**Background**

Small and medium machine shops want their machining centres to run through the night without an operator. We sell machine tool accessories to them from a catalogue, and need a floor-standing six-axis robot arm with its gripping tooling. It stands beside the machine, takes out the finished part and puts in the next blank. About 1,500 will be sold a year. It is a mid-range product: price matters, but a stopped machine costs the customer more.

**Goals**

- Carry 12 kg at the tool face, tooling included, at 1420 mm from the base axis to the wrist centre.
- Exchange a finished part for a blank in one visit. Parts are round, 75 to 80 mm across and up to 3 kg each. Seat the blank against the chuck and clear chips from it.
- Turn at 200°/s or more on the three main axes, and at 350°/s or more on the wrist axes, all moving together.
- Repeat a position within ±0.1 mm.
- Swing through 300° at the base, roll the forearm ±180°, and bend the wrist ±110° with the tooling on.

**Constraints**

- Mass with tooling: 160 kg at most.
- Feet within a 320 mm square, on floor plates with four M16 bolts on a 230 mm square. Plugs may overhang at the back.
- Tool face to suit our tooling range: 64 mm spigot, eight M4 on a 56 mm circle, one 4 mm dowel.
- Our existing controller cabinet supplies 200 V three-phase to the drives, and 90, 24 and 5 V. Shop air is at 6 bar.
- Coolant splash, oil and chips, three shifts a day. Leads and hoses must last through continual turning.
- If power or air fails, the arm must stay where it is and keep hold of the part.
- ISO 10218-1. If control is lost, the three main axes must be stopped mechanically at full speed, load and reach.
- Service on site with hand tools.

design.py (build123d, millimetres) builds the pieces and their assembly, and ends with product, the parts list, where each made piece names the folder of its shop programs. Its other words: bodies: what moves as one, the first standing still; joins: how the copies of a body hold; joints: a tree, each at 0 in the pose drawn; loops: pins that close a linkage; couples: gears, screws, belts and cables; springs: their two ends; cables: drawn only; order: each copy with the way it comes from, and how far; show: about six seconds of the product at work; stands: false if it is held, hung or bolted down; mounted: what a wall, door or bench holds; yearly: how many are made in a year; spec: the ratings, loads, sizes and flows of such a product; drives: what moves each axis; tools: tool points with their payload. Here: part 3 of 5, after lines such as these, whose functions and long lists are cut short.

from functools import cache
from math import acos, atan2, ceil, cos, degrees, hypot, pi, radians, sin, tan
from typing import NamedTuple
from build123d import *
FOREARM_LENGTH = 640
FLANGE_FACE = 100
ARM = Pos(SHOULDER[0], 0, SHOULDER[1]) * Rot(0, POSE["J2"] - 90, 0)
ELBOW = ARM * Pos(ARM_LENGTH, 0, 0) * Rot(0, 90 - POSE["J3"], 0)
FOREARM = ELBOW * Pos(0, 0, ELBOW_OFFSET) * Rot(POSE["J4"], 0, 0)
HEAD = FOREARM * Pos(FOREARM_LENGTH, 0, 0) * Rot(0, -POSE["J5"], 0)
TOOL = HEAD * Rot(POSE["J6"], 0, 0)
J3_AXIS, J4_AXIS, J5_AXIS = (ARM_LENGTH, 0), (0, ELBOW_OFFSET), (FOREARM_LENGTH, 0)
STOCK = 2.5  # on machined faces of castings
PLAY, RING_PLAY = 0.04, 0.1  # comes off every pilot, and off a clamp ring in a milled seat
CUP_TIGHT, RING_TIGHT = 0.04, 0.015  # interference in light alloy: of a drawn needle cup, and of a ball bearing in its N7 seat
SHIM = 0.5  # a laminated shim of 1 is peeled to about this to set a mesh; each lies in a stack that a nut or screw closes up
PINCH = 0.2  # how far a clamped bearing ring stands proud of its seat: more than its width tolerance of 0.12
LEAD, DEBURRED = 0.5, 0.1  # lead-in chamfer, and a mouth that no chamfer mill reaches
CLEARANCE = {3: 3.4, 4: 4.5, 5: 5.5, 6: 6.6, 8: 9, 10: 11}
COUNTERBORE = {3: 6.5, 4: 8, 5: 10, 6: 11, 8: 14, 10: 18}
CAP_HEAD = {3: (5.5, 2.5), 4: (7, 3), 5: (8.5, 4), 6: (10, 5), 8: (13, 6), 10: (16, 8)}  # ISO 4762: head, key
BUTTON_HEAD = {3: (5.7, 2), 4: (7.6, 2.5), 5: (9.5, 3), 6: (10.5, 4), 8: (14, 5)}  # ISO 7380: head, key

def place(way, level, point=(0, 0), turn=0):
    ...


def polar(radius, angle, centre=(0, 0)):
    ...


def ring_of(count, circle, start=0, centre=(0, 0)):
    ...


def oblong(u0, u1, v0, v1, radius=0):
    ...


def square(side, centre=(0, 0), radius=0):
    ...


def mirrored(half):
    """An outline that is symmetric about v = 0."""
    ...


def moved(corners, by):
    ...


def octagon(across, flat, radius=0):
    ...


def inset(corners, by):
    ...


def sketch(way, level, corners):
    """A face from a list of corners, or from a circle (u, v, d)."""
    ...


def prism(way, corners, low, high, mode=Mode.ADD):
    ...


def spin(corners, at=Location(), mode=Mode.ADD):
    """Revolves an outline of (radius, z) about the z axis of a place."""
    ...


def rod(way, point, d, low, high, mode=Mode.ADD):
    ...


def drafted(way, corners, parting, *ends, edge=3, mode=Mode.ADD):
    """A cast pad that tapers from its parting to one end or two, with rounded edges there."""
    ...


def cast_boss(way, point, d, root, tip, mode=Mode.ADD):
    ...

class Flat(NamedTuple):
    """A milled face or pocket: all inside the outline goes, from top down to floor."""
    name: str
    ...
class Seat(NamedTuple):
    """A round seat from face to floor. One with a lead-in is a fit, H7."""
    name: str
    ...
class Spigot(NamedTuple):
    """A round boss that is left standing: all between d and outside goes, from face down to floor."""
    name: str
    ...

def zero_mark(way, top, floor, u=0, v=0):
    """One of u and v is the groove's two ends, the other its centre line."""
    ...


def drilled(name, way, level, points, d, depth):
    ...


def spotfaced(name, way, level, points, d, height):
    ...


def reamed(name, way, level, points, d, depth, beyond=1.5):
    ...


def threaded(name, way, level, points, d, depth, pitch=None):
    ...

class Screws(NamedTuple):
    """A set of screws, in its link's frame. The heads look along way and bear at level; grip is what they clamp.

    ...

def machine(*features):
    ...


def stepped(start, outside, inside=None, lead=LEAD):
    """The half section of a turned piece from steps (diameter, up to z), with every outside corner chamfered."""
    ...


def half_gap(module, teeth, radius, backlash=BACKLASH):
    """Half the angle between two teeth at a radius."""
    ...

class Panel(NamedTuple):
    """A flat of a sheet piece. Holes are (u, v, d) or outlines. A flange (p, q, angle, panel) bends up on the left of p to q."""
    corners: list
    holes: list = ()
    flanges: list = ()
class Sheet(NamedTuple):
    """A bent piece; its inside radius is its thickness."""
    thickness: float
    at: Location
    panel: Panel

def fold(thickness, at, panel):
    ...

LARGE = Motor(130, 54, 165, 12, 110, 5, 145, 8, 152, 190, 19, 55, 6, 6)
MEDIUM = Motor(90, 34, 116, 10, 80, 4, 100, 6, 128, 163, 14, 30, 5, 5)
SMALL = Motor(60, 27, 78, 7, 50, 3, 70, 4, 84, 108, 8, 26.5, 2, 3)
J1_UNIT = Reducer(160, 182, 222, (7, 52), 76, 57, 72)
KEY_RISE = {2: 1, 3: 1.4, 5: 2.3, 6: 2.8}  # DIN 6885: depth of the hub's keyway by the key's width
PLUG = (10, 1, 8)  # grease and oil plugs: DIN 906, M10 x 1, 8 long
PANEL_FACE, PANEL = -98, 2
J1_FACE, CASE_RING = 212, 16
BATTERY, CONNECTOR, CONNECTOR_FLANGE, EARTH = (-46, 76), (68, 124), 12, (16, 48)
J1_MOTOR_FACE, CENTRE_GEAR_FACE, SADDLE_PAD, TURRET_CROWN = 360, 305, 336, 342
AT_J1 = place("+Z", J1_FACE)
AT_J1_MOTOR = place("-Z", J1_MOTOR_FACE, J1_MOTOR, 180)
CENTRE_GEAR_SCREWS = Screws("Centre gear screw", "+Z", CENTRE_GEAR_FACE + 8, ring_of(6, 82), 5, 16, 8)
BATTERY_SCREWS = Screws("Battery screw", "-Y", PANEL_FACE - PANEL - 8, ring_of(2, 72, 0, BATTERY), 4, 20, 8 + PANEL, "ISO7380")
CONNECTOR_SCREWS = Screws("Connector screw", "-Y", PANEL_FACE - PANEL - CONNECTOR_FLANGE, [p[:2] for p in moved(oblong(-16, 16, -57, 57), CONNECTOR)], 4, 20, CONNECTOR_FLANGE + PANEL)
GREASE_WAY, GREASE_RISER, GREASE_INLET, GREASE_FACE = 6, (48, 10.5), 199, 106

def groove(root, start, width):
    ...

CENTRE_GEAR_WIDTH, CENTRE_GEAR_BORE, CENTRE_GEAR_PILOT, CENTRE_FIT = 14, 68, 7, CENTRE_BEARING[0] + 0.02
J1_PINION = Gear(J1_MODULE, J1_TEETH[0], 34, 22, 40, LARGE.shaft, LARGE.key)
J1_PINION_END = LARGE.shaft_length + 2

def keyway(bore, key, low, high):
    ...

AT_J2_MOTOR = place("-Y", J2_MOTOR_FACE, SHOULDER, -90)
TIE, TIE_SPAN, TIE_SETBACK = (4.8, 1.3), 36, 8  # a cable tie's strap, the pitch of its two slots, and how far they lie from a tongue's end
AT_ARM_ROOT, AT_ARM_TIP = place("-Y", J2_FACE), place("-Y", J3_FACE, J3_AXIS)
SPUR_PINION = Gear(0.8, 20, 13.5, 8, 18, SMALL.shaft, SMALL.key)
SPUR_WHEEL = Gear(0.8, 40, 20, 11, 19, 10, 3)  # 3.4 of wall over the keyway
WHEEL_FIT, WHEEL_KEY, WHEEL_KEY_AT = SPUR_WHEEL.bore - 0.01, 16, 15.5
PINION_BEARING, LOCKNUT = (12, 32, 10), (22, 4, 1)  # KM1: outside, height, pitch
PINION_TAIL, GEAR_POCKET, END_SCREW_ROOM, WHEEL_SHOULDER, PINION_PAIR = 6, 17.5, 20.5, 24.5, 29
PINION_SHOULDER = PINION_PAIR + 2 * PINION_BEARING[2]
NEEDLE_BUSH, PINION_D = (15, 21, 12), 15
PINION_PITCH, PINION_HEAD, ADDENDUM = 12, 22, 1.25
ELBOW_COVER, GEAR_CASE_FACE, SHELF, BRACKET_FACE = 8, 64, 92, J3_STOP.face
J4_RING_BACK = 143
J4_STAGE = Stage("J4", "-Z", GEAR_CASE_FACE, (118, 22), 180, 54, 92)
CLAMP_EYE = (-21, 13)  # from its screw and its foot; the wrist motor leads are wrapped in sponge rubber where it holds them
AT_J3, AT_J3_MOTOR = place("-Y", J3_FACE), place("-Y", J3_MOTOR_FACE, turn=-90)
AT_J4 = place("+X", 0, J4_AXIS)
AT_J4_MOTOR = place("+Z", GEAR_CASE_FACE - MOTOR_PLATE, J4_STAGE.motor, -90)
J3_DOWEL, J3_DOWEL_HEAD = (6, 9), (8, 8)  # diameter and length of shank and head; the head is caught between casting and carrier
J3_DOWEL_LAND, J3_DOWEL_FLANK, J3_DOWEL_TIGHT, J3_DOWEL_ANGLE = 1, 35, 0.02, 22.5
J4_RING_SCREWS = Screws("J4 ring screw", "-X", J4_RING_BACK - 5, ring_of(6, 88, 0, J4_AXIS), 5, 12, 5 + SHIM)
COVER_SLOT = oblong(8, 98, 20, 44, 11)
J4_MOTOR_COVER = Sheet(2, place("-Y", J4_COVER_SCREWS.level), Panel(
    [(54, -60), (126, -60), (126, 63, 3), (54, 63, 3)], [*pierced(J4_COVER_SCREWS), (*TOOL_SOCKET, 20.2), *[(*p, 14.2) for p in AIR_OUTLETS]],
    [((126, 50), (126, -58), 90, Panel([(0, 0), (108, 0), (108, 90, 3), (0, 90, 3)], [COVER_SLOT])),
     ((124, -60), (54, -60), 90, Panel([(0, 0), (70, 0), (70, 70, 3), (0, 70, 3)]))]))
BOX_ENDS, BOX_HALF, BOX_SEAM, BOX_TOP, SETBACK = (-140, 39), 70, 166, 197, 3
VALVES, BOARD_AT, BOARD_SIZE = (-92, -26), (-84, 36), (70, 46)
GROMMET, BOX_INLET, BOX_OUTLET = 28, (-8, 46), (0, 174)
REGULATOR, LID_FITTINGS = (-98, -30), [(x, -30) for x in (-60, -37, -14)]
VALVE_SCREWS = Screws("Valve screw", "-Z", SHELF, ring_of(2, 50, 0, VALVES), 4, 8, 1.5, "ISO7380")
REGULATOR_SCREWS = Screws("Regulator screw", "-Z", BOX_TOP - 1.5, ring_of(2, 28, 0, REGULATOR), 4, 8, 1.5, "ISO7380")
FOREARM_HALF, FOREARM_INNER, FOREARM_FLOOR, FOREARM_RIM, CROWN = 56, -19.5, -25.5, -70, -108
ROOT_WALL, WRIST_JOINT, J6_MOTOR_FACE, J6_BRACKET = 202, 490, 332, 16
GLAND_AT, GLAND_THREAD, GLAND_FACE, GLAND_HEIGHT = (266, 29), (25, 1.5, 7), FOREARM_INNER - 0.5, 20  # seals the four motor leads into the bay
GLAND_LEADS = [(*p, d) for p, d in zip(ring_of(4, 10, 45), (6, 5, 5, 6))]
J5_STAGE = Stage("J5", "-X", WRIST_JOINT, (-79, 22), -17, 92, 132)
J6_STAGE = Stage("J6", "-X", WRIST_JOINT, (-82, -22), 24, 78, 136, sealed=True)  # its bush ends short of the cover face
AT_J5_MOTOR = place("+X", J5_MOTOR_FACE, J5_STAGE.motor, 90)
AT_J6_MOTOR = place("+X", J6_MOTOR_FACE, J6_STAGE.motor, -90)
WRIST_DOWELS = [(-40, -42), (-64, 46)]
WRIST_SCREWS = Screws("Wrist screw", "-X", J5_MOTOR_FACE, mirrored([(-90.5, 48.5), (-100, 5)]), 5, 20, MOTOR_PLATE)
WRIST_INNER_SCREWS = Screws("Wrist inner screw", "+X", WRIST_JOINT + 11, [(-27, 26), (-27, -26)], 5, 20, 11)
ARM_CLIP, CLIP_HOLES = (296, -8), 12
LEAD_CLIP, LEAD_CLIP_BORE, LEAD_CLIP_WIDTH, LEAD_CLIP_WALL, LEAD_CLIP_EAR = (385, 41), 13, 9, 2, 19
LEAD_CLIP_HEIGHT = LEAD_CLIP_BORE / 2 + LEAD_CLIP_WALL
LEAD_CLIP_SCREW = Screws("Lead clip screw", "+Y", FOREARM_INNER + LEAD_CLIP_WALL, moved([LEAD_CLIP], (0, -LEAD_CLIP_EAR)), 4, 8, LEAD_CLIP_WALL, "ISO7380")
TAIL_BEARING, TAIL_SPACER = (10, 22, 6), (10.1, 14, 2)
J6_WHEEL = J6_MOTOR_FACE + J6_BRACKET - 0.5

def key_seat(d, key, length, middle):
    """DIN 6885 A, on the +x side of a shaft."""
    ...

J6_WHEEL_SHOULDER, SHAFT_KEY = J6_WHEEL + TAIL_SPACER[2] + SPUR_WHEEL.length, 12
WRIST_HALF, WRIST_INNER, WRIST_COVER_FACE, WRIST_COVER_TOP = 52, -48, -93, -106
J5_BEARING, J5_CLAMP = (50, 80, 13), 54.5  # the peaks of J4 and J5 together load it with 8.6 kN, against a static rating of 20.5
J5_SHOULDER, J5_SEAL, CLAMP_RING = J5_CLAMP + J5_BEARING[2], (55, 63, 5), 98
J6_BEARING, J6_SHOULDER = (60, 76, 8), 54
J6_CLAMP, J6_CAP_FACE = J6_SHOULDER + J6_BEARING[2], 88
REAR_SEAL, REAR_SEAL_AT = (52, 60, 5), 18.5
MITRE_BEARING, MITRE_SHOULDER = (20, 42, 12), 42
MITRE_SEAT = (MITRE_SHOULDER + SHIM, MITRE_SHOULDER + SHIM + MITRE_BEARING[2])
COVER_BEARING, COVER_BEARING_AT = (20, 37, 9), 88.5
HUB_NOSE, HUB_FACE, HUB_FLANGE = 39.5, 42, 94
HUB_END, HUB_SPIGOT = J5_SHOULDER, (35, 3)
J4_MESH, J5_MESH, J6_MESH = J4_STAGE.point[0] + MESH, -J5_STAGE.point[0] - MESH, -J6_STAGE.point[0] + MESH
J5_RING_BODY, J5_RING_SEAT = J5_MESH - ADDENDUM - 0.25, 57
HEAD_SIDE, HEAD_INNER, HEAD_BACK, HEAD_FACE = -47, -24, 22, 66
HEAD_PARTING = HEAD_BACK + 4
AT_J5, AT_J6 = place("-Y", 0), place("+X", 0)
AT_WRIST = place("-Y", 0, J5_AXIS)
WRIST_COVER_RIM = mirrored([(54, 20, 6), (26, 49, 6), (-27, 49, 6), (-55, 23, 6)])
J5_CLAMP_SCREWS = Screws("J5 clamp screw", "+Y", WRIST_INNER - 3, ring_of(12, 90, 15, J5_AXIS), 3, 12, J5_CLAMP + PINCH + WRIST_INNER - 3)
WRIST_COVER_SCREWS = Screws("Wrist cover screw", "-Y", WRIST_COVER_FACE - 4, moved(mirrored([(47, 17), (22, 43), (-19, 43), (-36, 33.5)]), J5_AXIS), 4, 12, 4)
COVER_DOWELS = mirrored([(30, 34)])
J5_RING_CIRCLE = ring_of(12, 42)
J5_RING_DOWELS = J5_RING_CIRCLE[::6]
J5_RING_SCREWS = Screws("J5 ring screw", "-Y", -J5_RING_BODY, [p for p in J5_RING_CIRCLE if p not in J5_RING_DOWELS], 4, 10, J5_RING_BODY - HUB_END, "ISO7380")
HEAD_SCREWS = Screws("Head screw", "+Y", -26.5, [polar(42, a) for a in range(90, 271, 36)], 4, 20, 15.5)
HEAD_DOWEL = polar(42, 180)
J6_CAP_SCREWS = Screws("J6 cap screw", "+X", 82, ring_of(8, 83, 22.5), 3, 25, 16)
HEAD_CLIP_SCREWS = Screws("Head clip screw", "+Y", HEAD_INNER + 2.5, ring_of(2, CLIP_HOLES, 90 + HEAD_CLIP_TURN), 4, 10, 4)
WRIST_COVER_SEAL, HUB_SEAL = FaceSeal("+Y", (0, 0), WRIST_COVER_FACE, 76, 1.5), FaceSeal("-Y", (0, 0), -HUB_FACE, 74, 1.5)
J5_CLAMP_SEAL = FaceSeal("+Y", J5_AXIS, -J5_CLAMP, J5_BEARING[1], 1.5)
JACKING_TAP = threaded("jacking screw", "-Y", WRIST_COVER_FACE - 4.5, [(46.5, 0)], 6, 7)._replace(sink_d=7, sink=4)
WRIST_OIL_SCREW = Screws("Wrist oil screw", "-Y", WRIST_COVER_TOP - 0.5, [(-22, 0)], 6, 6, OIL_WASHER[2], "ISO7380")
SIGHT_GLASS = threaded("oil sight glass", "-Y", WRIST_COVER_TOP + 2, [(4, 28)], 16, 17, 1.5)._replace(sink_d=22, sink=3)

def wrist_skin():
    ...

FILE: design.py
WRIST_CUTS = [
    Flat("inner face", "+Y", oblong(540, 730, -85, 85, 10), WRIST_INNER + 6, WRIST_INNER),
    Seat("clamp ring", "+Y", J5_AXIS, CLAMP_RING, WRIST_INNER, -J5_CLAMP - PINCH),
    J5_CLAMP_SEAL.seat(),
    Seat("J5 bearing", "+Y", J5_AXIS, J5_BEARING[1], J5_CLAMP_SEAL.floor, -J5_SHOULDER, 0.3),
    J5_CLAMP_SCREWS.tapped(),
    zero_mark("+Y", WRIST_INNER, WRIST_INNER - 3, (FOREARM_LENGTH + 52, FOREARM_LENGTH + 59)),
    Flat("cover face", "-Y", moved(mirrored([(80, 75, 6), (0.6, 75, 6), (-55.4, 23.2, 6)]), J5_AXIS), CROWN, WRIST_COVER_FACE),
    Seat("gear chamber", "-Y", J5_AXIS, 74.6, WRIST_COVER_FACE, 1 - J5_SHOULDER, 0),
    WRIST_COVER_SCREWS.tapped(),
    reamed("cover dowel", "-Y", WRIST_COVER_FACE, moved(COVER_DOWELS, J5_AXIS), 4, 6),
    Flat("joint face", "-X", oblong(-135, 10, -85, 85, 32), WRIST_JOINT - 4, WRIST_JOINT),
    *J5_STAGE.motor_cuts(),
    *J5_STAGE.cuts(),
    *J6_STAGE.cuts(),
    WRIST_SCREWS.tapped(),
    reamed("wrist dowel", "-X", WRIST_JOINT, WRIST_DOWELS, 4, 6),
    drilled("inner screw", "-X", WRIST_JOINT, WRIST_INNER_SCREWS.points, CLEARANCE[5], 14),
    Flat("inner screw face", "+Y", oblong(WRIST_INNER_SCREWS.level, 530, -70, 70, 6), FOREARM_INNER, -34),
]


def make_wrist_housing():
    with BuildPart() as housing:
        add(wrist_skin())
        machine(*WRIST_CUTS)
    return housing.part


STUB_END, STUB_ROOT, COVER_FLOOR = -COVER_BEARING_AT - 0.5, -COVER_BEARING_AT - COVER_BEARING[2] - 1, -99.5  # the cover bearing floats on this stub


@cache
def wrist_cover_skin():
    with BuildPart() as skin:
        drafted("Y", WRIST_COVER_RIM, WRIST_COVER_FACE + 2, WRIST_COVER_TOP)
        prism("Z", [(20, -108), (60, -95), (60, -108)], -60, 60, Mode.SUBTRACT)
        for hand in (1, -1):
            prism("X", [(-108, hand * 33), (-97, hand * 52), (-108, hand * 52)], -60, 60, Mode.SUBTRACT)
        cast_boss("-Y", (0, 0), 75, WRIST_COVER_FACE + 3, COVER_FLOOR, Mode.SUBTRACT)
        cast_boss("+Y", (0, 0), COVER_BEARING[0] + 4, COVER_FLOOR - 1, STUB_END + 1.5)
        cast_boss("-Y", (0, 0), 12, STUB_END + 3, -96, Mode.SUBTRACT)
    return skin.part


WRIST_COVER_CUTS = [
    Seat("stub end", "+Y", (0, 0), 30, STUB_END + 1.5, STUB_END, 0),
    Spigot("joint face", "+Y", (0, 0), 70, 130, WRIST_COVER_FACE + 2, WRIST_COVER_FACE),
    Spigot("O-ring step", "+Y", (0, 0), 56, WRIST_COVER_SEAL.seat().d, WRIST_COVER_FACE, WRIST_COVER_SEAL.floor),
    Spigot("bearing stub", "+Y", (0, 0), COVER_BEARING[0] - 0.02, 50, STUB_END, STUB_ROOT, LEAD),
    reamed("dowel", "+Y", WRIST_COVER_FACE, COVER_DOWELS, 4.02, 7),
    spotfaced("dowel", "-Y", WRIST_COVER_FACE - 6, COVER_DOWELS, 6.5, 8),
    JACKING_TAP,
    WRIST_COVER_SCREWS.cleared(Pos(FOREARM_LENGTH, 0, 0), sink=13),
    WRIST_OIL_SCREW.tapped(through=6)._replace(sink_d=12, sink=2),
    SIGHT_GLASS,
]


def make_wrist_cover():
    with BuildPart() as cover:
        add(wrist_cover_skin())
        machine(*WRIST_COVER_CUTS)
    return cover.part

# The bearing's presser flange, half as thick as the bearing is wide; it also holds the seal
J5_CLAMP_RING = stepped(-WRIST_INNER, [(CLAMP_RING - RING_PLAY, J5_CLAMP)], [(58, 1 - WRIST_INNER), (J5_SEAL[1], J5_CLAMP - 1), (72, J5_CLAMP)], 0.3)
J5_CLAMP_RING_CUTS = [J5_CLAMP_SCREWS.cleared(AT_WRIST, sink=3)]


def make_j5_clamp_ring():
    with BuildPart() as ring:
        spin(J5_CLAMP_RING)
        machine(*J5_CLAMP_RING_CUTS)
    return ring.part


HUB_PILOT, HUB_TIP = HUB_SPIGOT[0] - 0.02, HUB_END + HUB_SPIGOT[1]
# Both meshes push the cross shaft outward, against the hub's shoulder; the circlip only keeps its bearing in
J5_HUB = stepped(HUB_NOSE, [(52, HUB_FACE), (HUB_FLANGE - PLAY, -HEAD_SIDE), (J5_SEAL[0], J5_CLAMP), (J5_BEARING[0], HUB_END), (HUB_PILOT, HUB_TIP)],
                 [(MITRE_BEARING[1], MITRE_SEAT[1]), (33, HUB_TIP)])
CIRCLIP_GROOVE, CIRCLIP = (44.5, MITRE_SEAT[0] - 1.85, 1.85), 1.75  # DIN 472 for a bore of 42
J5_HUB_CUTS = [J5_RING_SCREWS.tapped(AT_J5), reamed("ring dowel", "+Z", HUB_END, J5_RING_DOWELS, 4, 6),
               HEAD_SCREWS.tapped(AT_J5, through=5), reamed("dowel", "-Z", HUB_FACE, [HEAD_DOWEL], 4.02, 6)]
J5_SHIM = Sheet(SHIM, Location(), Panel((0, 0, J5_RING_SEAT), [(0, 0, HUB_SPIGOT[0] + 0.4), *[(*p, CLEARANCE[4]) for p in J5_RING_CIRCLE]]))  # in thicknesses to choose from


def make_j5_hub():
    root, start, width = CIRCLIP_GROOVE
    with BuildPart() as hub:
        spin(J5_HUB)
        rod("Z", (0, 0), root, start, start + width, Mode.SUBTRACT)
        machine(*J5_HUB_CUTS)
    return hub.part


def make_j5_shim():
    with BuildPart() as shim:
        fold(*J5_SHIM)
    return shim.part


@cache
def head_skin():
    front = HEAD_FACE + STOCK
    with BuildPart() as skin:
        prism("Y", mirrored([(front, 28), (HEAD_PARTING, 50.5), (-50, 48.4, 48.2)]), HEAD_SIDE - 6, HEAD_INNER + 2)
        prism("Z", [(-52, HEAD_SIDE - 2), (HEAD_PARTING, HEAD_SIDE - 4), (70, HEAD_SIDE - 3), (70, HEAD_INNER + 1), (-52, HEAD_INNER - 1.5)], -60, 60, Mode.INTERSECT)
        fillet(skin.faces().sort_by(Axis.Y)[-1].edges().sort_by(Axis.X)[:-1], 3)
        spin([(0, REAR_SEAL_AT - 1.5), (34, REAR_SEAL_AT - 1.5, 2), (37, HEAD_BACK, 2), (50.5, HEAD_BACK, 4), (49, front), (0, front)], AT_J6)
        cast_boss("-X", (0, 0), 65, front + 1, 32, Mode.SUBTRACT)
    return skin.part


MITRE_TOE = 29.2
HEAD_CUTS = [
    Flat("cap face", "+X", square(160, radius=32), HEAD_FACE + STOCK, HEAD_FACE),
    Seat("J6 bearing", "+X", (0, 0), J6_BEARING[1], HEAD_FACE, J6_SHOULDER),
    Seat("mitre wheel chamber", "+X", (0, 0), 73, J6_SHOULDER, MITRE_TOE - 0.7, 0),
    Seat("rear seal", "+X", (0, 0), REAR_SEAL[1], MITRE_TOE - 0.7, REAR_SEAL_AT),
    Seat("flange way", "+X", (0, 0), REAR_SEAL[0] + 2, REAR_SEAL_AT, REAR_SEAL_AT - 2.5, 0),
    J6_CAP_SCREWS.tapped(),
    Flat("side face", "-Y", oblong(-85, 100, -85, 85, 32), HEAD_SIDE - 4, HEAD_SIDE),
    Seat("hub pilot", "-Y", (0, 0), HUB_FLANGE, HEAD_SIDE, -HUB_FACE),
    Seat("mitre pinion chamber", "-Y", (0, 0), 73.6, -HUB_FACE, -32, 0),
    Spigot("wall behind the rear seal", "-Y", (0, 0), 53, 73.6, -32, 0.7 - MITRE_TOE),
    zero_mark("-Y", HEAD_SIDE, HEAD_SIDE + 1.5, (52, HEAD_FACE + 2)),  # for J5 and J6
    HUB_SEAL.seat(),
    reamed("dowel", "-Y", -HUB_FACE, [HEAD_DOWEL], 4, 6),
    HEAD_SCREWS.cleared(sink=3.5),
    spotfaced("conduit clip", "+Y", HEAD_CLIP_SCREWS.level - HEAD_CLIP_SCREWS.grip, [(0, 0)], 28, 3),
    HEAD_CLIP_SCREWS.tapped(),
]


def make_wrist_head():
    with BuildPart() as head:
        add(head_skin())
        machine(*HEAD_CUTS)
    return head.part


# Straight mitre gears with their apex at the wrist centre; module and face are measured at the heel
MITRE_MODULE, MITRE_TEETH, MITRE_ROOT_RADIUS = 2, 35, 0.9
MITRE_HEEL = MITRE_MODULE * MITRE_TEETH / 2
# Cut to 0.04 of backlash, 4 minutes at the flange; a shim behind each gear sets the mesh to half of that.
MITRE_BACKLASH = 0.01  # the pair is lapped together after hardening
MITRE_CROWN = [(28.6, 33), (28.6, MITRE_TOE), (31.6, MITRE_TOE), (36, 33.3), (36, 34), (32.5, 37.5)]


def mitre_gap():
    """Half a tooth gap on the back cone, as (across, height over the pitch cone): root, pitch line and beyond the tip."""
    teeth = MITRE_TEETH / cos(radians(45))
    pitch = MITRE_MODULE * teeth / 2
    return [((pitch + h) * sin(radians(half_gap(MITRE_MODULE, teeth, pitch + h, MITRE_BACKLASH))), h) for h in (-1.05 * MITRE_MODULE, 0, 1.2 * MITRE_MODULE)]


def on_back_cone(across, height, share=1):
    return Vector(MITRE_HEEL + height * cos(radians(45)), across, MITRE_HEEL - height * cos(radians(45))) * share


def mitre_profile(share=1):
    """A tooth gap's flank, root and other flank, at a share of the way from the apex to the heel."""
    flank = mitre_gap()
    left, right = ([on_back_cone(side * a, h, share) for a, h in flank] for side in (-1, 1))
    root = [left[0], on_back_cone(0, flank[0][1] - 0.75 * MITRE_ROOT_RADIUS, share), right[0]]
    return [Edge.make_three_point_arc(*points) for points in (left[::-1], root, right)]


def cut_mitre_teeth():
    gap = Solid.make_loft([Wire([*arcs, Edge.make_line(arcs[2] @ 1, arcs[0] @ 0)]) for arcs in map(mitre_profile, (0.78, 1.14))], ruled=True)
    add([gap.rotate(Axis.Z, 360 * k / MITRE_TEETH) for k in range(MITRE_TEETH)], mode=Mode.SUBTRACT)


J6_RING_FACE, CROSS_SHAFT, MITRE_KEY, MITRE_KEY_AT = 85, 19, (6, 25), 70
RING_SEAT, RING_SEAT_START, CROSS_SHAFT_END = CROSS_SHAFT + 0.02, MITRE_SEAT[1] - 0.3, J6_RING_FACE - 1  # ground; the J6 ring is pressed on and holds 120 N m without its key
MITRE_BACK = HUB_NOSE - 0.5
MITRE_PINION = [(0, 33), *MITRE_CROWN[:-1], (31, MITRE_BACK), (13, MITRE_BACK),
                *stepped(MITRE_BACK, [(26, MITRE_SHOULDER), (MITRE_BEARING[0], RING_SEAT_START - 0.4), (MITRE_BEARING[0], RING_SEAT_START, RING_SEAT),
                                      (RING_SEAT, CROSS_SHAFT_END)], lead=0.3)[2:-1]]
MITRE_PINION_CUTS = [threaded("end screw", "+Z", CROSS_SHAFT_END, [(0, 0)], 6, 14), key_seat(CROSS_SHAFT, *MITRE_KEY, MITRE_KEY_AT)]
WHEEL_BACK = J6_SHOULDER - SHIM
MITRE_WHEEL = [(27, 33), *MITRE_CROWN, (32.5, WHEEL_BACK - 0.5), (32, WHEEL_BACK), (27.5, WHEEL_BACK), (27, WHEEL_BACK - 0.5)]
MITRE_SET = 45
MITRE_WHEEL_CUTS = [threaded("set screw", way, sign * 33, [(0, MITRE_SET)], 5, 8) for way, sign in (("+X", 1), ("-X", -1))]


def make_mitre_pinion():
    with BuildPart() as pinion:
        spin(MITRE_PINION)
        machine(*MITRE_PINION_CUTS)
        cut_mitre_teeth()
    return pinion.part


def make_mitre_wheel():
    with BuildPart() as wheel:
        spin(MITRE_WHEEL)
        machine(*MITRE_WHEEL_CUTS)
        cut_mitre_teeth()
    return wheel.part


STEM_SCREWS = Screws("Stem screw", "+X", FLANGE_FACE + 13, ring_of(8, 56, 22.5), 4, 20, 13)
FLANGE_DOWEL = (0, 28)
WHEEL_SEAT = 54.06  # ground, like the wheel's bore of 54: the fit holds 185 N m
FLANGE_TAIL, SEAT_RAMP = REAR_SEAL_AT - 1, (30, 32)
TOOL_FLANGE = stepped(FLANGE_TAIL, [(REAR_SEAL[0], SEAT_RAMP[0]), (REAR_SEAL[0], SEAT_RAMP[1], WHEEL_SEAT), (WHEEL_SEAT, J6_SHOULDER + PINCH), (J6_BEARING[0], J6_CLAMP),
                                    (64, FLANGE_FACE)], [(48, FLANGE_FACE)])
TOOL_FLANGE_CUTS = [
    STEM_SCREWS.tapped(AT_J6),
    reamed("tool dowel", "+Z", FLANGE_FACE, [FLANGE_DOWEL], 4, 6),
    *[Flat("set screw flat", way, oblong(-12, 12, MITRE_SET - 4, MITRE_SET + 4, 3), sign * 27.1, sign * 26.4) for way, sign in (("+X", 1), ("-X", -1))],
]
J6_CAP = stepped(J6_CLAMP, [(J6_BEARING[1] - PLAY, HEAD_FACE + PINCH), (90, J6_CAP_SCREWS.level), (77, J6_CAP_FACE)], [(70, J6_CAP_FACE - 5), (72, J6_CAP_FACE)], 0.3)
J6_CAP_GROOVE = (73.7, J6_CLAMP + 1.3, 2)  # O-ring 74 x 1.5 on the spigot that centres the cap and clamps the bearing
J6_CAP_CUTS = [J6_CAP_SCREWS.cleared(AT_J6)]


def make_tool_flange():
    with BuildPart() as flange:
        spin(TOOL_FLANGE)
        machine(*TOOL_FLANGE_CUTS)
    return flange.part


def make_j6_bearing_cap():
    with BuildPart() as cap:
        spin(J6_CAP)
        groove(*J6_CAP_GROOVE)
        machine(*J6_CAP_CUTS)
    return cap.part


# ---------------------------------------------------------------- double gripper

GRIPPER_AXIS, DISC, DISC_FACES, RISER_HEIGHT = (212, 0), 150, (12, 22), 44
GRIPPER_D, GRIPPER_HEIGHT, JAW_TOP, JAW_STROKE, STAR_LEVEL = 76, 43, 45, 6, 68
# The work pushes the star back on its plunger; when the jaws open, the spring seats it in the chuck with 26 to 43 N
PLUNGER, PLUNGER_STROKE, PLUNGER_SPRING = 12, 10, (2, 27)
JAW_SWITCH = (-GRIPPER_D / 2 - 2, 0, 26)  # where its lead leaves
# One piston moves a gripper's three jaws alike, by wedge slots at 45 degrees; WEDGE is the radius and height of a jaw's pin
PISTON, PLUNGER_POST, WEDGE, WEDGE_PIN, WEDGE_BLADE = 48, 18, (17, 17), 3, 4
AT_NEAR_GRIPPER = place("-Y", DISC_FACES[0] - RISER_HEIGHT, GRIPPER_AXIS, 45)
AT_FAR_GRIPPER = place("+Y", DISC_FACES[1], GRIPPER_AXIS, 15)
AT_RISER = place("-Y", DISC_FACES[0], GRIPPER_AXIS)
GRIPPERS = [AT_NEAR_GRIPPER, AT_FAR_GRIPPER]
JAWS = [gripper * Rot(0, 0, 120 * k) for gripper in GRIPPERS for k in range(3)]
GRIPPER_PORTS = [Rot(0, 0, 135) * place("+X", GRIPPER_D / 2 + 10, (0, z)) for z in (12, 23)]  # close and open
DISTRIBUTOR, NOZZLE, HOSE_WAY, LEAD_WAY = (202, -58), (222, 60), (164, 40), (264, -30)
SENSOR_PORTS = [(v, z) for z in (40, 22) for v in (7, -7)]

DISC_SCREWS = Screws("Disc screw", "+Y", DISC_FACES[1], [(x, z) for x in (148, 164) for z in (-12, 12)], 5, 20, 10)
DISC_DOWELS = [(156, -12), (156, 12)]
NEAR_GRIPPER_SCREWS = Screws("Near gripper screw", "-Y", DISC_FACES[0] - RISER_HEIGHT - 17, ring_of(3, 58, 105, GRIPPER_AXIS), 6, 70, RISER_HEIGHT + 17)
FAR_GRIPPER_SCREWS = Screws("Far gripper screw", "+Y", DISC_FACES[1] + 17, ring_of(3, 58, 45, GRIPPER_AXIS), 6, 25, 17)
DISTRIBUTOR_SCREWS = Screws("Distributor screw", "+Y", DISC_FACES[1], ring_of(2, 40, 0, DISTRIBUTOR), 4, 16, 10)
FINGER_SCREWS = Screws("Finger screw", "+Z", JAW_TOP + 6, [(20, 0), (33, 0)], 5, 12, 6)
STAR_SCREW = Screws("Star screw", "+Z", STAR_LEVEL + 3, [(0, 0)], 5, 10, 3, "ISO7380")

TOOL_STEM = stepped(FLANGE_FACE - 5, [(70, 118), (47, 138, 42), (42, 172)], [(64 + 2 * PLAY, FLANGE_FACE), (14, 172)])
TOOL_STEM_CUTS = [
    spotfaced("stem screw", "+Z", STEM_SCREWS.level, STEM_SCREWS.points, COUNTERBORE[4], 6),
    drilled("stem screw", "-Z", FLANGE_FACE, STEM_SCREWS.points, CLEARANCE[4], STEM_SCREWS.grip + 1),
    reamed("dowel", "-Z", FLANGE_FACE, [FLANGE_DOWEL], 4.02, 5),
    Flat("disc flat", "+X", oblong(-35, 35, 135, 190, 6), 23, DISC_FACES[0]),
    DISC_SCREWS.tapped(AT_J6),
    reamed("disc dowel", "+X", DISC_FACES[0], [(z, x) for x, z in DISC_DOWELS], 4, 6),
    zero_mark("-X", -35, -33.5, 0, (FLANGE_FACE - 7, FLANGE_FACE + 5)),
    Flat("hose slot", "-X", oblong(-7, 7, 136, 186, 6), -23, -1),
]
AT_DISC, DISC_SECTION = place("+Y", 0, GRIPPER_AXIS), stepped(DISC_FACES[0], [(DISC, DISC_FACES[1])])
DISC_CUTS = [
    Seat("gripper pilot", "+Y", GRIPPER_AXIS, 30, DISC_FACES[1], DISC_FACES[0] - 1),
    drilled("hose way", "+Y", DISC_FACES[1], [HOSE_WAY], 16, 11),
    DISC_SCREWS.cleared(),
    reamed("dowel", "+Y", DISC_FACES[1], DISC_DOWELS, 4.02, 11),
    drilled("switch lead way", "+Y", DISC_FACES[1], [LEAD_WAY], 12, 11),
    DISTRIBUTOR_SCREWS.cleared(),
    threaded("gripper screw", "+Y", DISC_FACES[1], NEAR_GRIPPER_SCREWS.points + FAR_GRIPPER_SCREWS.points, 6, 12),
    threaded("blow nozzle", "+Y", DISC_FACES[1], [NOZZLE], PLUG[0], 12, PLUG[1]),
]
RISER = stepped(-4, [(30 - PLAY, 0), (72, RISER_HEIGHT)], [(22, RISER_HEIGHT - 5), (30, RISER_HEIGHT)])
RISER_CUTS = [NEAR_GRIPPER_SCREWS.cleared(AT_RISER, skip=17)]
FINGER = [(13, 0), (52, 0, 2), (52, 36, 4), (39, 36, 1), (39, 12, 6.5), (13, 12, 2)]
FINGER_WIDTH = 20
AT_FINGER = Pos(0, 0, JAW_TOP)
FINGER_CUTS = [FINGER_SCREWS.cleared(AT_FINGER, sink=12)]
STAR = Sheet(3, Location(), Panel([(*polar(r, 60 + 120 * k + a), radius) for k in range(3) for r, a, radius in ((58, -16, 8), (58, 16, 8), (22, 60, 10))], [(0, 0, CLEARANCE[5]), (7, 0, 3.2)]))


def make_tool_stem():
    with BuildPart() as stem:
        spin(TOOL_STEM)
        machine(*TOOL_STEM_CUTS)
    return stem.part


def make_gripper_disc():
    with BuildPart() as disc:
        spin(DISC_SECTION, AT_DISC)
        machine(*DISC_CUTS)
    return disc.part


def make_gripper_riser():
    with BuildPart() as riser:
        spin(RISER)
        machine(*RISER_CUTS)
    return riser.part


def make_finger():
    with BuildPart() as finger:
        prism("Y", FINGER, -FINGER_WIDTH / 2, FINGER_WIDTH / 2)
        machine(*FINGER_CUTS)
    return finger.part


def make_pressure_star():
    with BuildPart() as star:
        fold(*STAR)
    return star.part


# ---------------------------------------------------------------- bought parts


def hex_socket(across, top, depth):
    prism("Z", ring_of(6, across / cos(radians(30))), top - depth, top + 1, Mode.SUBTRACT)


@cache
def make_screw(kind, size, length):
    head, key = (CAP_HEAD if kind == "ISO4762" else BUTTON_HEAD)[size]
    height, tip = size * (1 if kind == "ISO4762" else 0.55), min(0.12 * size, 0.6)
    crown = [(head / 2, 0.9 * height), (0.45 * head, height)] if kind == "ISO4762" else [(head / 2, 0.15 * height), (0.45 * head, 0.4 * height), (0.21 * head, height)]
    with BuildPart() as screw:
        spin([(0, -length), (size / 2 - tip, -length), (size / 2, tip - length), (size / 2, 0), (head / 2, 0), *crown, (0, height)])
        hex_socket(key, height, 0.55 * height)
    return screw.part


@cache
def make_ring(bore, outside, height):
    """Washers, shims, dowels, cells and needle bushes."""
    with BuildPart() as ring:
        spin(oblong(bore / 2, outside / 2, 0, height))
    return ring.part


SHIMS = {"Pinion": (12, 18), "Mitre": (20, 26), "J6": (19, 26), "Mitre wheel": (54, 65)}


def make_shim(name):
    bore, outside = SHIMS[name]
    return make_ring(bore + 0.1, outside, SHIM)


@cache
def make_plug(d, length):
    with BuildPart() as plug:
        spin(stepped(-length, [(d, 0)]))
        hex_socket(d / 2, 0, length / 2)
    return plug.part


@cache
def make_key(width, length):
    with BuildPart() as key:
        prism("X", oblong(-width / 2, width / 2, -length / 2, length / 2, width / 2 - 0.01), -0.6 * width, 0.4 * width)
    return key.part


def make_diamond_pin():
    """A round shank below z = 0, and above it a wider head that bears only on two lands, toward +y and -y."""
    d, length = J3_DOWEL_HEAD
    land, slope = (J3_DOWEL_LAND / 2, d / 2 * sin(acos(J3_DOWEL_LAND / d))), tan(radians(J3_DOWEL_FLANK))
    waist = land[0] + slope * land[1]
    relief = mirrored([(waist, 0), (waist - slope * (d / 2 + 0.2), d / 2 + 0.2), (d, d)])
    with BuildPart() as pin:
        spin(stepped(-J3_DOWEL[1], [(J3_DOWEL[0] + J3_DOWEL_TIGHT, 0), (d, length)], lead=0))
        rims = pin.edges().filter_by(GeomType.CIRCLE).sort_by(Axis.Z)
        chamfer([rims[0], rims[-1]], LEAD)
        for hand in (1, -1):
            prism("Z", [(hand * u, v) for u, v in relief], 0, length, Mode.SUBTRACT)
    return pin.part


@cache
def make_o_ring(bore, cord):
    with BuildPart() as ring:
        Torus((bore + cord) / 2, cord / 2)
    return ring.part


def in_groove(cut, bore, cord):
    _, start, width = cut
    return Pos(0, 0, start + width / 2) * make_o_ring(bore, cord)


@cache
def make_lip_seal(shaft, outside, width):
    r, rim = shaft / 2, outside / 2
    with BuildPart() as seal:
        spin([(r + 0.8, 0), (rim, 0), (rim, width), (rim - 1.2, width), (rim - 1.2, 1.5), (r + 2, 1.5), (r + 1.8, width - 1), (r, width - 1), (r, width - 2)])
    return seal.part


@cache
def make_ball_race(size, inner):
    """One ring of a ball bearing; the balls, which keep the two together, are drawn as a band on the inner one."""
    bore, outside, width = size
    track, land = bore / 2 + 0.16 * (outside - bore) + (0 if inner else 0.03), outside / 2 - 0.15 * (outside - bore)
    band = [(track, 0.65 * width), (track + 0.15 * width, width / 2), (track, 0.35 * width)]
    ring = [(track, 0), (bore / 2, 0), (bore / 2, width), (track, width)]
    shield = [(track, 0.3), (land, 0.3), (land, 0), (outside / 2, 0), (outside / 2, width), (land, width), (land, width - 0.3), (track, width - 0.3)]
    with BuildPart() as race:
        spin([*(ring if inner else shield), *band])
    return race.part


def make_roller_race(size, inner):
    """One ring of a crossed-roller bearing; the rollers are drawn as a band on the inner one."""
    bore, outside, width = size
    pitch, roller, middle = (bore + outside) / 4, 0.28 * width, width / 2
    lip, edge, gap = (pitch - 0.8, bore / 2, 0.04) if inner else (pitch + 0.8, outside / 2, 0)
    half = pitch + roller - gap - lip
    with BuildPart() as race:
        spin([(edge, 0), (lip, 0), (lip, middle - half), (lip + half, middle), (lip, middle + half), (lip, width), (edge, width)])
    return race.part


def make_circlip():
    with BuildPart() as clip:
        spin(oblong(CIRCLIP_GROOVE[0] / 2 - 4.1, CIRCLIP_GROOVE[0] / 2, 0, CIRCLIP))
        prism("Z", oblong(0, 30, -6, 6), -1, 3, Mode.SUBTRACT)
    return clip.part


def windings(motor):
    """The stator's bore in the frame, and where the rotor drum begins and ends."""
    return 0.84 * motor.side, -motor.flange - 4, -0.72 * motor.body


def power_socket(motor):
    """Where, and which way, the power and brake lead leaves its plug."""
    return {LARGE: ((100, -26, 24 - motor.body), "-Y"), MEDIUM: ((67, 0, 20 - motor.body), "+X"), SMALL: ((25, -7, -motor.body - 16), "-Z")}[motor]


def encoder_socket(motor):
    return ((25, 7, -motor.body - 16), "-Z") if motor is SMALL else ((0.58 * motor.side, 0, 13 - motor.length), "+X")


@cache
def make_motor_frame(motor):
    bore, front, _ = windings(motor)
    (x, y, z), _ = power_socket(motor)
    with BuildPart() as frame:
        prism("Z", square(motor.side), -motor.flange, 0)
        rod("Z", (0, 0), motor.corners, -motor.flange, 0, Mode.INTERSECT)
        prism("Z", octagon(motor.side, motor.flat, 2), -motor.body, -motor.flange)
        rod("Z", (0, 0), motor.pilot - PLAY, 0, motor.pilot_height)
        if motor is LARGE:
            rod("X", (0, z), 32, bore / 2 + 2, x - 18)
            rod("X", (0, z), 28, x - 18, x + 13)
            rod("Y", (x, z), 22, y, 0)
        if motor is MEDIUM:
            rod("X", (0, z), 24, bore / 2 + 2, x)
        spin(stepped(-motor.body, [(bore, front), (motor.shaft + 4.06, motor.pilot_height)], lead=0), mode=Mode.SUBTRACT)
        machine(drilled("flange", "-Z", -motor.flange, ring_of(4, motor.circle, 45), CLEARANCE[motor.screw], motor.flange + 1))
    return frame.part


def make_stator(motor):
    bore, front, back = windings(motor)
    return make_ring(motor.side / 2, bore, front - back - 6).moved(Pos(0, 0, back + 3))


def make_brake(motor):
    bore, _, back = windings(motor)
    return make_ring(motor.shaft + 4.06, bore, back + motor.body).moved(Pos(0, 0, -motor.body))


@cache
def make_encoder(motor):
    (x, _, z), _ = encoder_socket(motor)
    plate, cap = -motor.body - 0.06 * motor.side, min(0.36 * motor.side + 48, motor.side - 18)
    with BuildPart() as encoder:
        drafted("Z", octagon(motor.side, motor.flat, 3), -motor.body, plate, edge=1.5)
        drafted("Z", octagon(cap, 0.45 * cap, 6), plate, -motor.length, edge=4)
        if motor is SMALL:
            prism("Z", oblong(18, 29, -12, 12, 1), z, plate)
        else:
            rod("X", (0, z), 16, 0, x)
    return encoder.part


@cache
def make_rotor(motor):
    _, front, back = windings(motor)
    with BuildPart() as rotor:
        spin(stepped(0.5 - motor.body, [(motor.shaft + 4, back + 0.1), (motor.side / 2 - 1, front - 0.1), (motor.shaft + 4, ROTOR_SHOULDER[motor]), (motor.shaft - 0.02, motor.shaft_length)], lead=0.3))
        add(make_key(motor.key, 0.5 * motor.shaft_length).moved(Pos(motor.shaft / 2, 0, 0.68 * motor.shaft_length)))
        rod("Z", (0, 0), motor.end_screw, motor.shaft_length - 3 * motor.end_screw, motor.shaft_length, Mode.SUBTRACT)
    return rotor.part


SPUR_PINION_END = SMALL.shaft_length + 0.5
ROTOR_SHOULDER = {LARGE: J1_PINION_END - J1_PINION.length, MEDIUM: MEDIUM.pilot_height, SMALL: SPUR_PINION_END - SPUR_PINION.length}
MAIN_BEARING = 10


def main_bearing_seats(unit):
    return 12, unit.height - 8 - MAIN_BEARING


def make_main_bearing(unit):
    return make_ring(unit.carrier - 9.9, unit.carrier + 8, MAIN_BEARING)


def make_reducer_case(unit, holes):
    with BuildPart() as case:
        spin(stepped(6, [(unit.pilot - PLAY, unit.flange[0]), (unit.outside, unit.flange[1]), (unit.pilot - PLAY, unit.height)], [(unit.carrier + 0.1, unit.height)]))
        groove(unit.pilot - 3.2, unit.seal - 1.4, 2.8)
        for z in main_bearing_seats(unit):
            rod("Z", (0, 0), unit.carrier + 8, z, z + MAIN_BEARING, Mode.SUBTRACT)
        machine(holes)
    return case.part


CARRIER_GREASE_WAY = drilled("grease way", "-Z", 0, [GREASE_RISER], GREASE_WAY, J1_UNIT.height)


def make_reducer_carrier(unit, *holes):
    input_way = [(82.06, 22), (76.06, unit.height)] if unit is J1_UNIT else [(unit.bore + 0.5, unit.height)]
    with BuildPart() as carrier:
        spin(stepped(0, [(unit.carrier - PLAY, unit.height)], [(unit.bore, 16), *input_way]))
        for z in main_bearing_seats(unit):
            groove(unit.carrier - 10, z - 0.05, MAIN_BEARING + 0.1)
        core, low, high = disc_room(unit)
        spin(oblong(core / 2, unit.carrier, low, high), mode=Mode.SUBTRACT)
        machine(*holes)
    return carrier.part


def disc_room(unit):
    return round(0.55 * unit.carrier), 25, unit.height - 10 - MAIN_BEARING


def make_cycloid_discs(unit):
    """The two discs as the room that they sweep, without their lobes and cranks. J1's grease rises through their windows."""
    core, low, high = disc_room(unit)
    rim, middle = unit.carrier - 1, (low + high) / 2
    with BuildPart() as discs:
        spin(stepped(low + PLAY, [(rim, middle - 0.5), (core + 6, middle + 0.5), (rim, high - PLAY)], [(core + 2 * PLAY, high - PLAY)]))
        if unit is J1_UNIT:
            machine(drilled("window", "+Z", high, ring_of(24, 2 * hypot(*GREASE_RISER), 12), 8, high - low))
    return discs.part


def make_hollow_input():
    top = CENTRE_GEAR_FACE - J1_FACE
    with BuildPart() as gear:
        spin(stepped(16.05, [(82, 21.95), (76, top - 15), (96, top), (CENTRE_GEAR_BORE - PLAY, top + 6)], [(60, top + 6)]))
        machine(CENTRE_GEAR_SCREWS.tapped(AT_J1))
    return gear.part


INPUT_SCREW, INPUT_GRIP = 50, 40


def make_input_gear(motor, unit):
    """The reducer's input shaft, keyed on the motor's; its teeth or eccentrics are left off"""
    end, seat = motor.shaft_length + INPUT_GRIP, ROTOR_SHOULDER[motor] + 1
    with BuildPart() as gear:
        spin(stepped(motor.pilot_height + 0.5, [(unit.bore - 2, end)], [(motor.shaft + 4.5, seat), (motor.shaft, motor.shaft_length), (CLEARANCE[motor.end_screw], end)], 0))
        keyway(motor.shaft, motor.key, 0, motor.shaft_length)
    return gear.part


def make_hypoid_pinion(stage, seat=WHEEL_FIT):
    """Pinion and ring of a lapped set are drawn without their teeth"""
    with BuildPart() as pinion:
        spin(stepped(PINION_TAIL, [(seat, WHEEL_SHOULDER), (PINION_BEARING[0], PINION_SHOULDER + SHIM), (PINION_D, stage.tip - PINION_HEAD), (PINION_PITCH, stage.tip)], lead=0.3))
        machine(key_seat(SPUR_WHEEL.bore, SPUR_WHEEL.key, WHEEL_KEY, WHEEL_KEY_AT))
        rod("Z", (0, 0), 3, PINION_TAIL, PINION_TAIL + 9, Mode.SUBTRACT)
    return pinion.part


def make_hypoid_ring(section, *holes):
    with BuildPart() as ring:
        spin(section)
        machine(*holes)
    return ring.part


J4_RING = stepped(J4_MESH, [(130, J4_RING_BACK)], [(100, J4_RING_SCREWS.level), (76, J4_RING_BACK)])
# The J5 ring lies on its shim from bore to teeth, so that its screws clamp solid metal.
J5_RING = stepped(HUB_END + SHIM, [(J5_RING_SEAT, HUB_END + 1), (73, J5_MESH)], [(HUB_SPIGOT[0], J5_RING_BODY), (J5_RING_SEAT, J5_MESH)], 0.3)
# The spigot alone centres it: its dowels stand in radial slots, and take only torque
DOWEL_SLOT, DOWEL_SLOT_LENGTH = 4.05, 4.5
J5_RING_SLOT = oblong(-DOWEL_SLOT_LENGTH / 2, DOWEL_SLOT_LENGTH / 2, -DOWEL_SLOT / 2, DOWEL_SLOT / 2, DOWEL_SLOT / 2 - 0.01)
J5_RING_HOLES = [J5_RING_SCREWS.cleared(AT_J5), *[Flat("dowel slot", "+Z", moved(J5_RING_SLOT, p), J5_RING_BODY, HUB_END) for p in J5_RING_DOWELS]]
# The J6 ring's hub swells behind the pinions' tips, to take the cover bearing.
J6_RING_NOSE, J6_RING_WEB, J6_RING_BACK = MITRE_SEAT[1] + SHIM, J6_MESH + ADDENDUM + 0.65, 96
J6_RING = [(CROSS_SHAFT / 2, J6_RING_NOSE), (13, J6_RING_NOSE), (16, J6_RING_NOSE + 1), (16, 81), (20.5, 85.5), (20.5, J6_RING_WEB), (26, J6_RING_WEB),
           (26, J6_MESH), (35, J6_MESH), (35, J6_RING_BACK), *[((COVER_BEARING[1] - RING_TIGHT) / 2, z) for z in (J6_RING_BACK, COVER_BEARING_AT)],
           (16, COVER_BEARING_AT), (13, J6_RING_FACE + 2), (13, J6_RING_FACE), (CROSS_SHAFT / 2, J6_RING_FACE)]
# To change a shim, a puller takes the ring by four threads and bears on a long screw in the shaft's end: its 13 kN pass no bearing.
J6_RING_PULLER = threaded("puller screw", "+Z", J6_RING_BACK, ring_of(4, 46.5, 45), 4, J6_RING_BACK - J6_RING_WEB)
J6_RING_KEYWAY = Flat("keyway", "+Z", oblong(0, CROSS_SHAFT / 2 + KEY_RISE[MITRE_KEY[0]], -MITRE_KEY[0] / 2, MITRE_KEY[0] / 2), J6_RING_FACE, J6_RING_NOSE)


def make_locknut():
    outside, height, _ = LOCKNUT
    with BuildPart() as nut:
        spin(stepped(0, [(outside, height - 1), (outside, height, 17)], [(PINION_BEARING[0], height)], 0))
        with PolarLocations(outside / 2, 4):
            Box(4, 3, 10, mode=Mode.SUBTRACT)
    return nut.part


def make_buffer(stop, screws):
    (d, height), tip, top = stop.cap, stop.face - stop.tip, stop.face - stop.top
    with BuildPart() as buffer:
        spin(stepped(top - height, [(d, top)], [(stop.d - 0.5, tip), (CLEARANCE[screws.size], tip + screws.grip), (COUNTERBORE[screws.size] + 1, top)], 1))
    return buffer.part


BATTERY_CELLS = ring_of(4, 38.5, 45)
AT_BATTERY, AT_CONNECTOR = place("-Y", PANEL_FACE - PANEL, BATTERY), place("-Y", PANEL_FACE - PANEL, CONNECTOR)


def make_battery_holder():
    with BuildPart() as holder:
        prism("Z", oblong(-42, 42, -32, 32, 4), -PANEL - 15, -PANEL)
        prism("Z", square(57.5, radius=4), -44, 4)
        for point in BATTERY_CELLS:
            rod("Z", point, 26.8, -41, 5, Mode.SUBTRACT)
        machine(BATTERY_SCREWS.tapped(AT_BATTERY))
    return holder.part


def make_battery_lid():
    with BuildPart() as lid:
        prism("Z", oblong(-41, 41, -32, 32, 4), 0, 8)
        drafted("Z", square(63, radius=4), 8, 13, edge=2)
        prism("Z", square(58, radius=3), 0, 9, Mode.SUBTRACT)
        machine(BATTERY_SCREWS.cleared(AT_BATTERY))
    return lid.part


def make_connector():
    """Bulkhead housing, insert, latches and the plugged-in hood."""
    with BuildPart() as connector:
        prism("Z", oblong(-22, 22, -62, 62, 4), 0, CONNECTOR_FLANGE)
        prism("Z", oblong(-15, 15, -46, 46, 3), -20, 0)
        drafted("Z", oblong(-21, 21, -52, 52, 7), CONNECTOR_FLANGE, 62, edge=4)
        for v in (-32, 24):
            prism("X", oblong(v - 9, v + 9, 6, 34, 6), -24, 24)
        spin(stepped(62, [(30, 72), (24, 82)]), Pos(0, -16, 0))
        machine(CONNECTOR_SCREWS.cleared(AT_CONNECTOR))
    return connector.part

@cache
def make_bulkhead(d, height, bore=0):
    """A fitting that passes through sheet; its thread points down."""
    with BuildPart() as fitting:
        spin(stepped(-10, [(d, 4), (d + 1, height)], [(bore, height)]))
        prism("Z", ring_of(6, 1.2 * d + 4), 0, 4)
    return fitting.part


@cache
def make_bulkhead_nut(d):
    with BuildPart() as nut:
        prism("Z", ring_of(6, 1.2 * d + 4), -4, 0)
        Cylinder(d / 2, 10, mode=Mode.SUBTRACT)
    return nut.part


@cache
def make_turned(*section):
    with BuildPart() as piece:
        spin(list(section))
    return piece.part


def make_cable_gland():
    d, _, length = GLAND_THREAD
    with BuildPart() as gland:
        spin(stepped(-length, [(d, 8), (d + 4, GLAND_HEIGHT - 4), (d + 4, GLAND_HEIGHT, d - 3)]))
        prism("Z", ring_of(6, 34), 0, 5)
        for *point, lead in GLAND_LEADS:
            rod("Z", point, lead, -length, GLAND_HEIGHT, Mode.SUBTRACT)
    return gland.part


def make_grommet():
    with BuildPart() as grommet:
        spin(stepped(-1.5, [(GROMMET + 3, 0), (GROMMET, 1.5), (GROMMET + 3, 3)], [(GROMMET - 4, 3)]))
    return grommet.part


def make_slot_grommet():
    wall = J4_MOTOR_COVER.thickness
    with BuildPart() as grommet:
        prism("Z", COVER_SLOT, 0, wall)
        for low in (-1.5, wall):
            prism("Z", inset(COVER_SLOT, -2), low, low + 1.5)
        prism("Z", inset(COVER_SLOT, 2), -2, wall + 2, Mode.SUBTRACT)
    return grommet.part


def make_earth_lug():
    with BuildPart() as lug:
        prism("Z", oblong(-8, 5, -4.8, 4.8, 4), 0, 1)
        prism("Z", oblong(-8, -6, -2, 2), 0, 4)
        rod("X", (0, 4.2), 4.4, -16, -6)
        Cylinder(CLEARANCE[5] / 2, 4, mode=Mode.SUBTRACT)
    return lug.part


CONDUIT_D, CLIP_HEIGHT = 34, 25.5


def make_conduit_clip():
    with BuildPart() as clip:
        rod("X", (0, CLIP_HEIGHT), CONDUIT_D + 8, -7, 7)
        prism("Z", oblong(-7, 7, -12, 12, 4), 0, 12)
        rod("X", (0, CLIP_HEIGHT), CONDUIT_D, -8, 8, Mode.SUBTRACT)
        prism("X", [(-13, 30), (13, 30), (19, 50), (-19, 50)], -8, 8, Mode.SUBTRACT)
        for point in ring_of(2, CLIP_HOLES, 90):
            spin(stepped(-1, [(CLEARANCE[4], 4), (COUNTERBORE[4], 14)], lead=0), Pos(*point), Mode.SUBTRACT)
    return clip.part


def make_cable_tie():
    width, strap = TIE
    loop = oblong(-(TIE_SPAN + strap) / 2, (TIE_SPAN + strap) / 2, -38, strap, strap)
    with BuildPart() as tie:
        prism("Y", loop, -width / 2, width / 2)
        prism("Y", oblong(TIE_SPAN / 2 - 5, TIE_SPAN / 2 + 2, 0, 5.5, 1), -4, 4)
        prism("Y", [corner[:2] for corner in inset(loop, strap)], -width, width, Mode.SUBTRACT)
    return tie.part


def make_cable_clamp():
    with BuildPart() as clamp:
        prism("Z", oblong(-12, 12, -34, 12, 6), 0, 4)
        prism("X", oblong(-34, -8, 0, 24, 5), -12, 12)
        rod("X", CLAMP_EYE, 17, -13, 13, Mode.SUBTRACT)
        Cylinder(CLEARANCE[5] / 2, 10, mode=Mode.SUBTRACT)
    return clamp.part


def make_lead_clip():
    """Its screw draws the band's two ears together, which squeezes the lining. Band and lining are drawn shut, as one"""
    with BuildPart() as clip:
        rod("X", (0, LEAD_CLIP_HEIGHT), 2 * LEAD_CLIP_HEIGHT, -LEAD_CLIP_WIDTH / 2, LEAD_CLIP_WIDTH / 2)
        prism("Z", oblong(-LEAD_CLIP_WIDTH / 2, LEAD_CLIP_WIDTH / 2, 0, LEAD_CLIP_EAR + LEAD_CLIP_WIDTH / 2), 0, LEAD_CLIP_WALL)
        rod("X", (0, LEAD_CLIP_HEIGHT), LEAD_CLIP_BORE, -LEAD_CLIP_WIDTH, LEAD_CLIP_WIDTH, Mode.SUBTRACT)
        rod("Z", (0, LEAD_CLIP_EAR), CLEARANCE[LEAD_CLIP_SCREW.size], 0, LEAD_CLIP_WALL, Mode.SUBTRACT)
    return clip.part


AT_VALVES, AT_REGULATOR = place("+Z", SHELF + 1.5, VALVES), place("+Z", BOX_TOP, REGULATOR)
AT_DISTRIBUTOR = place("-Y", DISC_FACES[0], DISTRIBUTOR)
VALVE_STATIONS = (-14, 0, 14)


def make_valve_terminal():
    with BuildPart() as valves:
        prism("Z", oblong(-35, 35, -24, 24, 2), 0, 20)
        for y in VALVE_STATIONS:
            prism("Z", oblong(-38, 38, y - 6, y + 6, 2), 20, 50)
        machine(VALVE_SCREWS.tapped(AT_VALVES))
    return valves.part


def make_regulator():
    with BuildPart() as regulator:
        drafted("Z", oblong(-22, 22, -16, 16, 4), 0, 31, edge=2)
        rod("Y", (0, 17), 22, -26, 0)
        machine(REGULATOR_SCREWS.tapped(AT_REGULATOR))
    return regulator.part


def make_distributor():
    with BuildPart() as box:
        drafted("Z", oblong(-44, 44, -15, 15, 4), 0, 56, edge=1.5)
        for port in SENSOR_PORTS:
            rod("X", port, 8, 40, 50)
        machine(DISTRIBUTOR_SCREWS.tapped(AT_DISTRIBUTOR))
    return box.part


def make_blow_nozzle():
    with BuildPart() as nozzle:
        spin(stepped(-8, [(PLUG[0], 0), (14, 40), (14, 66, 4)], [(4, 6), (2, 66)]))
        prism("Z", ring_of(6, 18), 0, 8)
    return nozzle.part


def jaw_guide(play=0):
    return [(side * (u - play), GRIPPER_HEIGHT + v) for side in (1, -1) for u, v in [(9, play - 14), (9, -6 - play), (6, -6 - play), (6, JAW_TOP - GRIPPER_HEIGHT)][::side]]


def make_gripper_body():
    with BuildPart() as body:
        spin(stepped(-4, [(30 - PLAY, 0), (GRIPPER_D, GRIPPER_HEIGHT), (PLUNGER_POST, STAR_LEVEL - 4 - PLUNGER_STROKE)], lead=1))
        for k in range(3):
            extrude(sketch("X", 9.4, jaw_guide()).rotate(Axis.Z, 120 * k), 30, dir=(*polar(1, 120 * k), 0), mode=Mode.SUBTRACT)
        spin(oblong(PLUNGER_POST / 2, PISTON / 2, 2, 30), mode=Mode.SUBTRACT)
        hex_socket(PLUNGER + 2 * PLAY, STAR_LEVEL, STAR_LEVEL - PLUNGER_SPRING[0])
        prism("Z", oblong(JAW_SWITCH[0] - 2.5, JAW_SWITCH[0] + 4, -3, 3, 1), 6, JAW_SWITCH[2])
        for port in GRIPPER_PORTS:
            spin(stepped(-12, [(9, 0)], [(2, -9), (4, 0)]), port)
        machine(NEAR_GRIPPER_SCREWS.cleared(AT_NEAR_GRIPPER, sink=27))
    return body.part


def make_gripper_piston():
    radius, level = WEDGE
    with BuildPart() as wedge:
        prism("Y", oblong(radius - 6.5, radius + 6.5, 9, level + 7), 0, WEDGE_BLADE)
        with BuildSketch(Plane.XZ):
            with Locations(WEDGE):
                SlotCenterToCenter(hypot(JAW_STROKE, JAW_STROKE) + 0.5, WEDGE_PIN + PLAY, rotation=-45)
        extrude(amount=-WEDGE_BLADE, mode=Mode.SUBTRACT)
    with BuildPart() as piston:
        spin(oblong(PLUNGER_POST / 2 + PLAY, PISTON / 2 - PLAY, 2 + JAW_STROKE / 2, 9))
        with PolarLocations(0, 3):
            add(wedge.part)
    return piston.part


def make_plunger():
    with BuildPart() as plunger:
        prism("Z", ring_of(6, PLUNGER / cos(radians(30))), PLUNGER_SPRING[1], STAR_LEVEL - 4)
        rod("Z", (0, 0), PLUNGER_POST, STAR_LEVEL - 4, STAR_LEVEL)
        rod("Z", (7, 0), 3, STAR_LEVEL, STAR_LEVEL + 2.5)
        machine(STAR_SCREW.tapped())
    return plunger.part


def make_base_jaw():
    with BuildPart() as jaw:
        prism("X", jaw_guide(0.04), 9.4 + JAW_STROKE / 2, GRIPPER_D / 2 + 1)
        prism("Y", oblong(WEDGE[0] - 3, WEDGE[0] + 3, WEDGE[1] - 3, 30), -WEDGE_BLADE, -PLAY)
        rod("Y", WEDGE, WEDGE_PIN, -PLAY, WEDGE_BLADE)
        machine(FINGER_SCREWS.tapped())
    return jaw.part


# ---------------------------------------------------------------- places of the copies

STAGES = [(ELBOW, J4_STAGE), (FOREARM, J5_STAGE), (FOREARM, J6_STAGE)]
LARGE_MOTORS = [AT_J1_MOTOR, AT_J2_MOTOR]
J3_MOTOR = ELBOW * AT_J3_MOTOR
SMALL_MOTORS = [ELBOW * AT_J4_MOTOR, FOREARM * AT_J5_MOTOR, FOREARM * AT_J6_MOTOR]
SMALL_ROTORS = [motor * Rot(0, 0, stage.angle + 90) for motor, (_, stage) in zip(SMALL_MOTORS, STAGES)]
PINIONS = [link * stage.at(turn=180 / SPUR_WHEEL.teeth) for link, stage in STAGES]
FLIP = Rot(180, 0, 0)


def up(z):
    return Pos(0, 0, z)


DRIVE_LINE = PINIONS[2] * up(-WRIST_JOINT)
WHEELS = [*[at * up(WHEEL_SHOULDER) * FLIP for at in PINIONS[:2]], DRIVE_LINE * up(J6_WHEEL_SHOULDER) * FLIP]
AT_TAIL_BEARING = DRIVE_LINE * up(J6_WHEEL) * FLIP
SHAFT_ENDS = [*[at * up(SPUR_PINION_END) for at in SMALL_ROTORS], *[at * up(SPUR_WHEEL.length) for at in WHEELS[:2]], AT_TAIL_BEARING * up(TAIL_BEARING[2])]
J2_CASE, J3_CASE, J3_CARRIER = ARM * AT_ARM_ROOT, ARM * AT_ARM_TIP, ELBOW * AT_J3
J4_LINE, J5_LINE, J6_LINE, WRIST_LINE = ELBOW * AT_J4, HEAD * AT_J5, TOOL * AT_J6, FOREARM * AT_WRIST
WRIST_COVER = FOREARM * Pos(FOREARM_LENGTH, 0, 0)
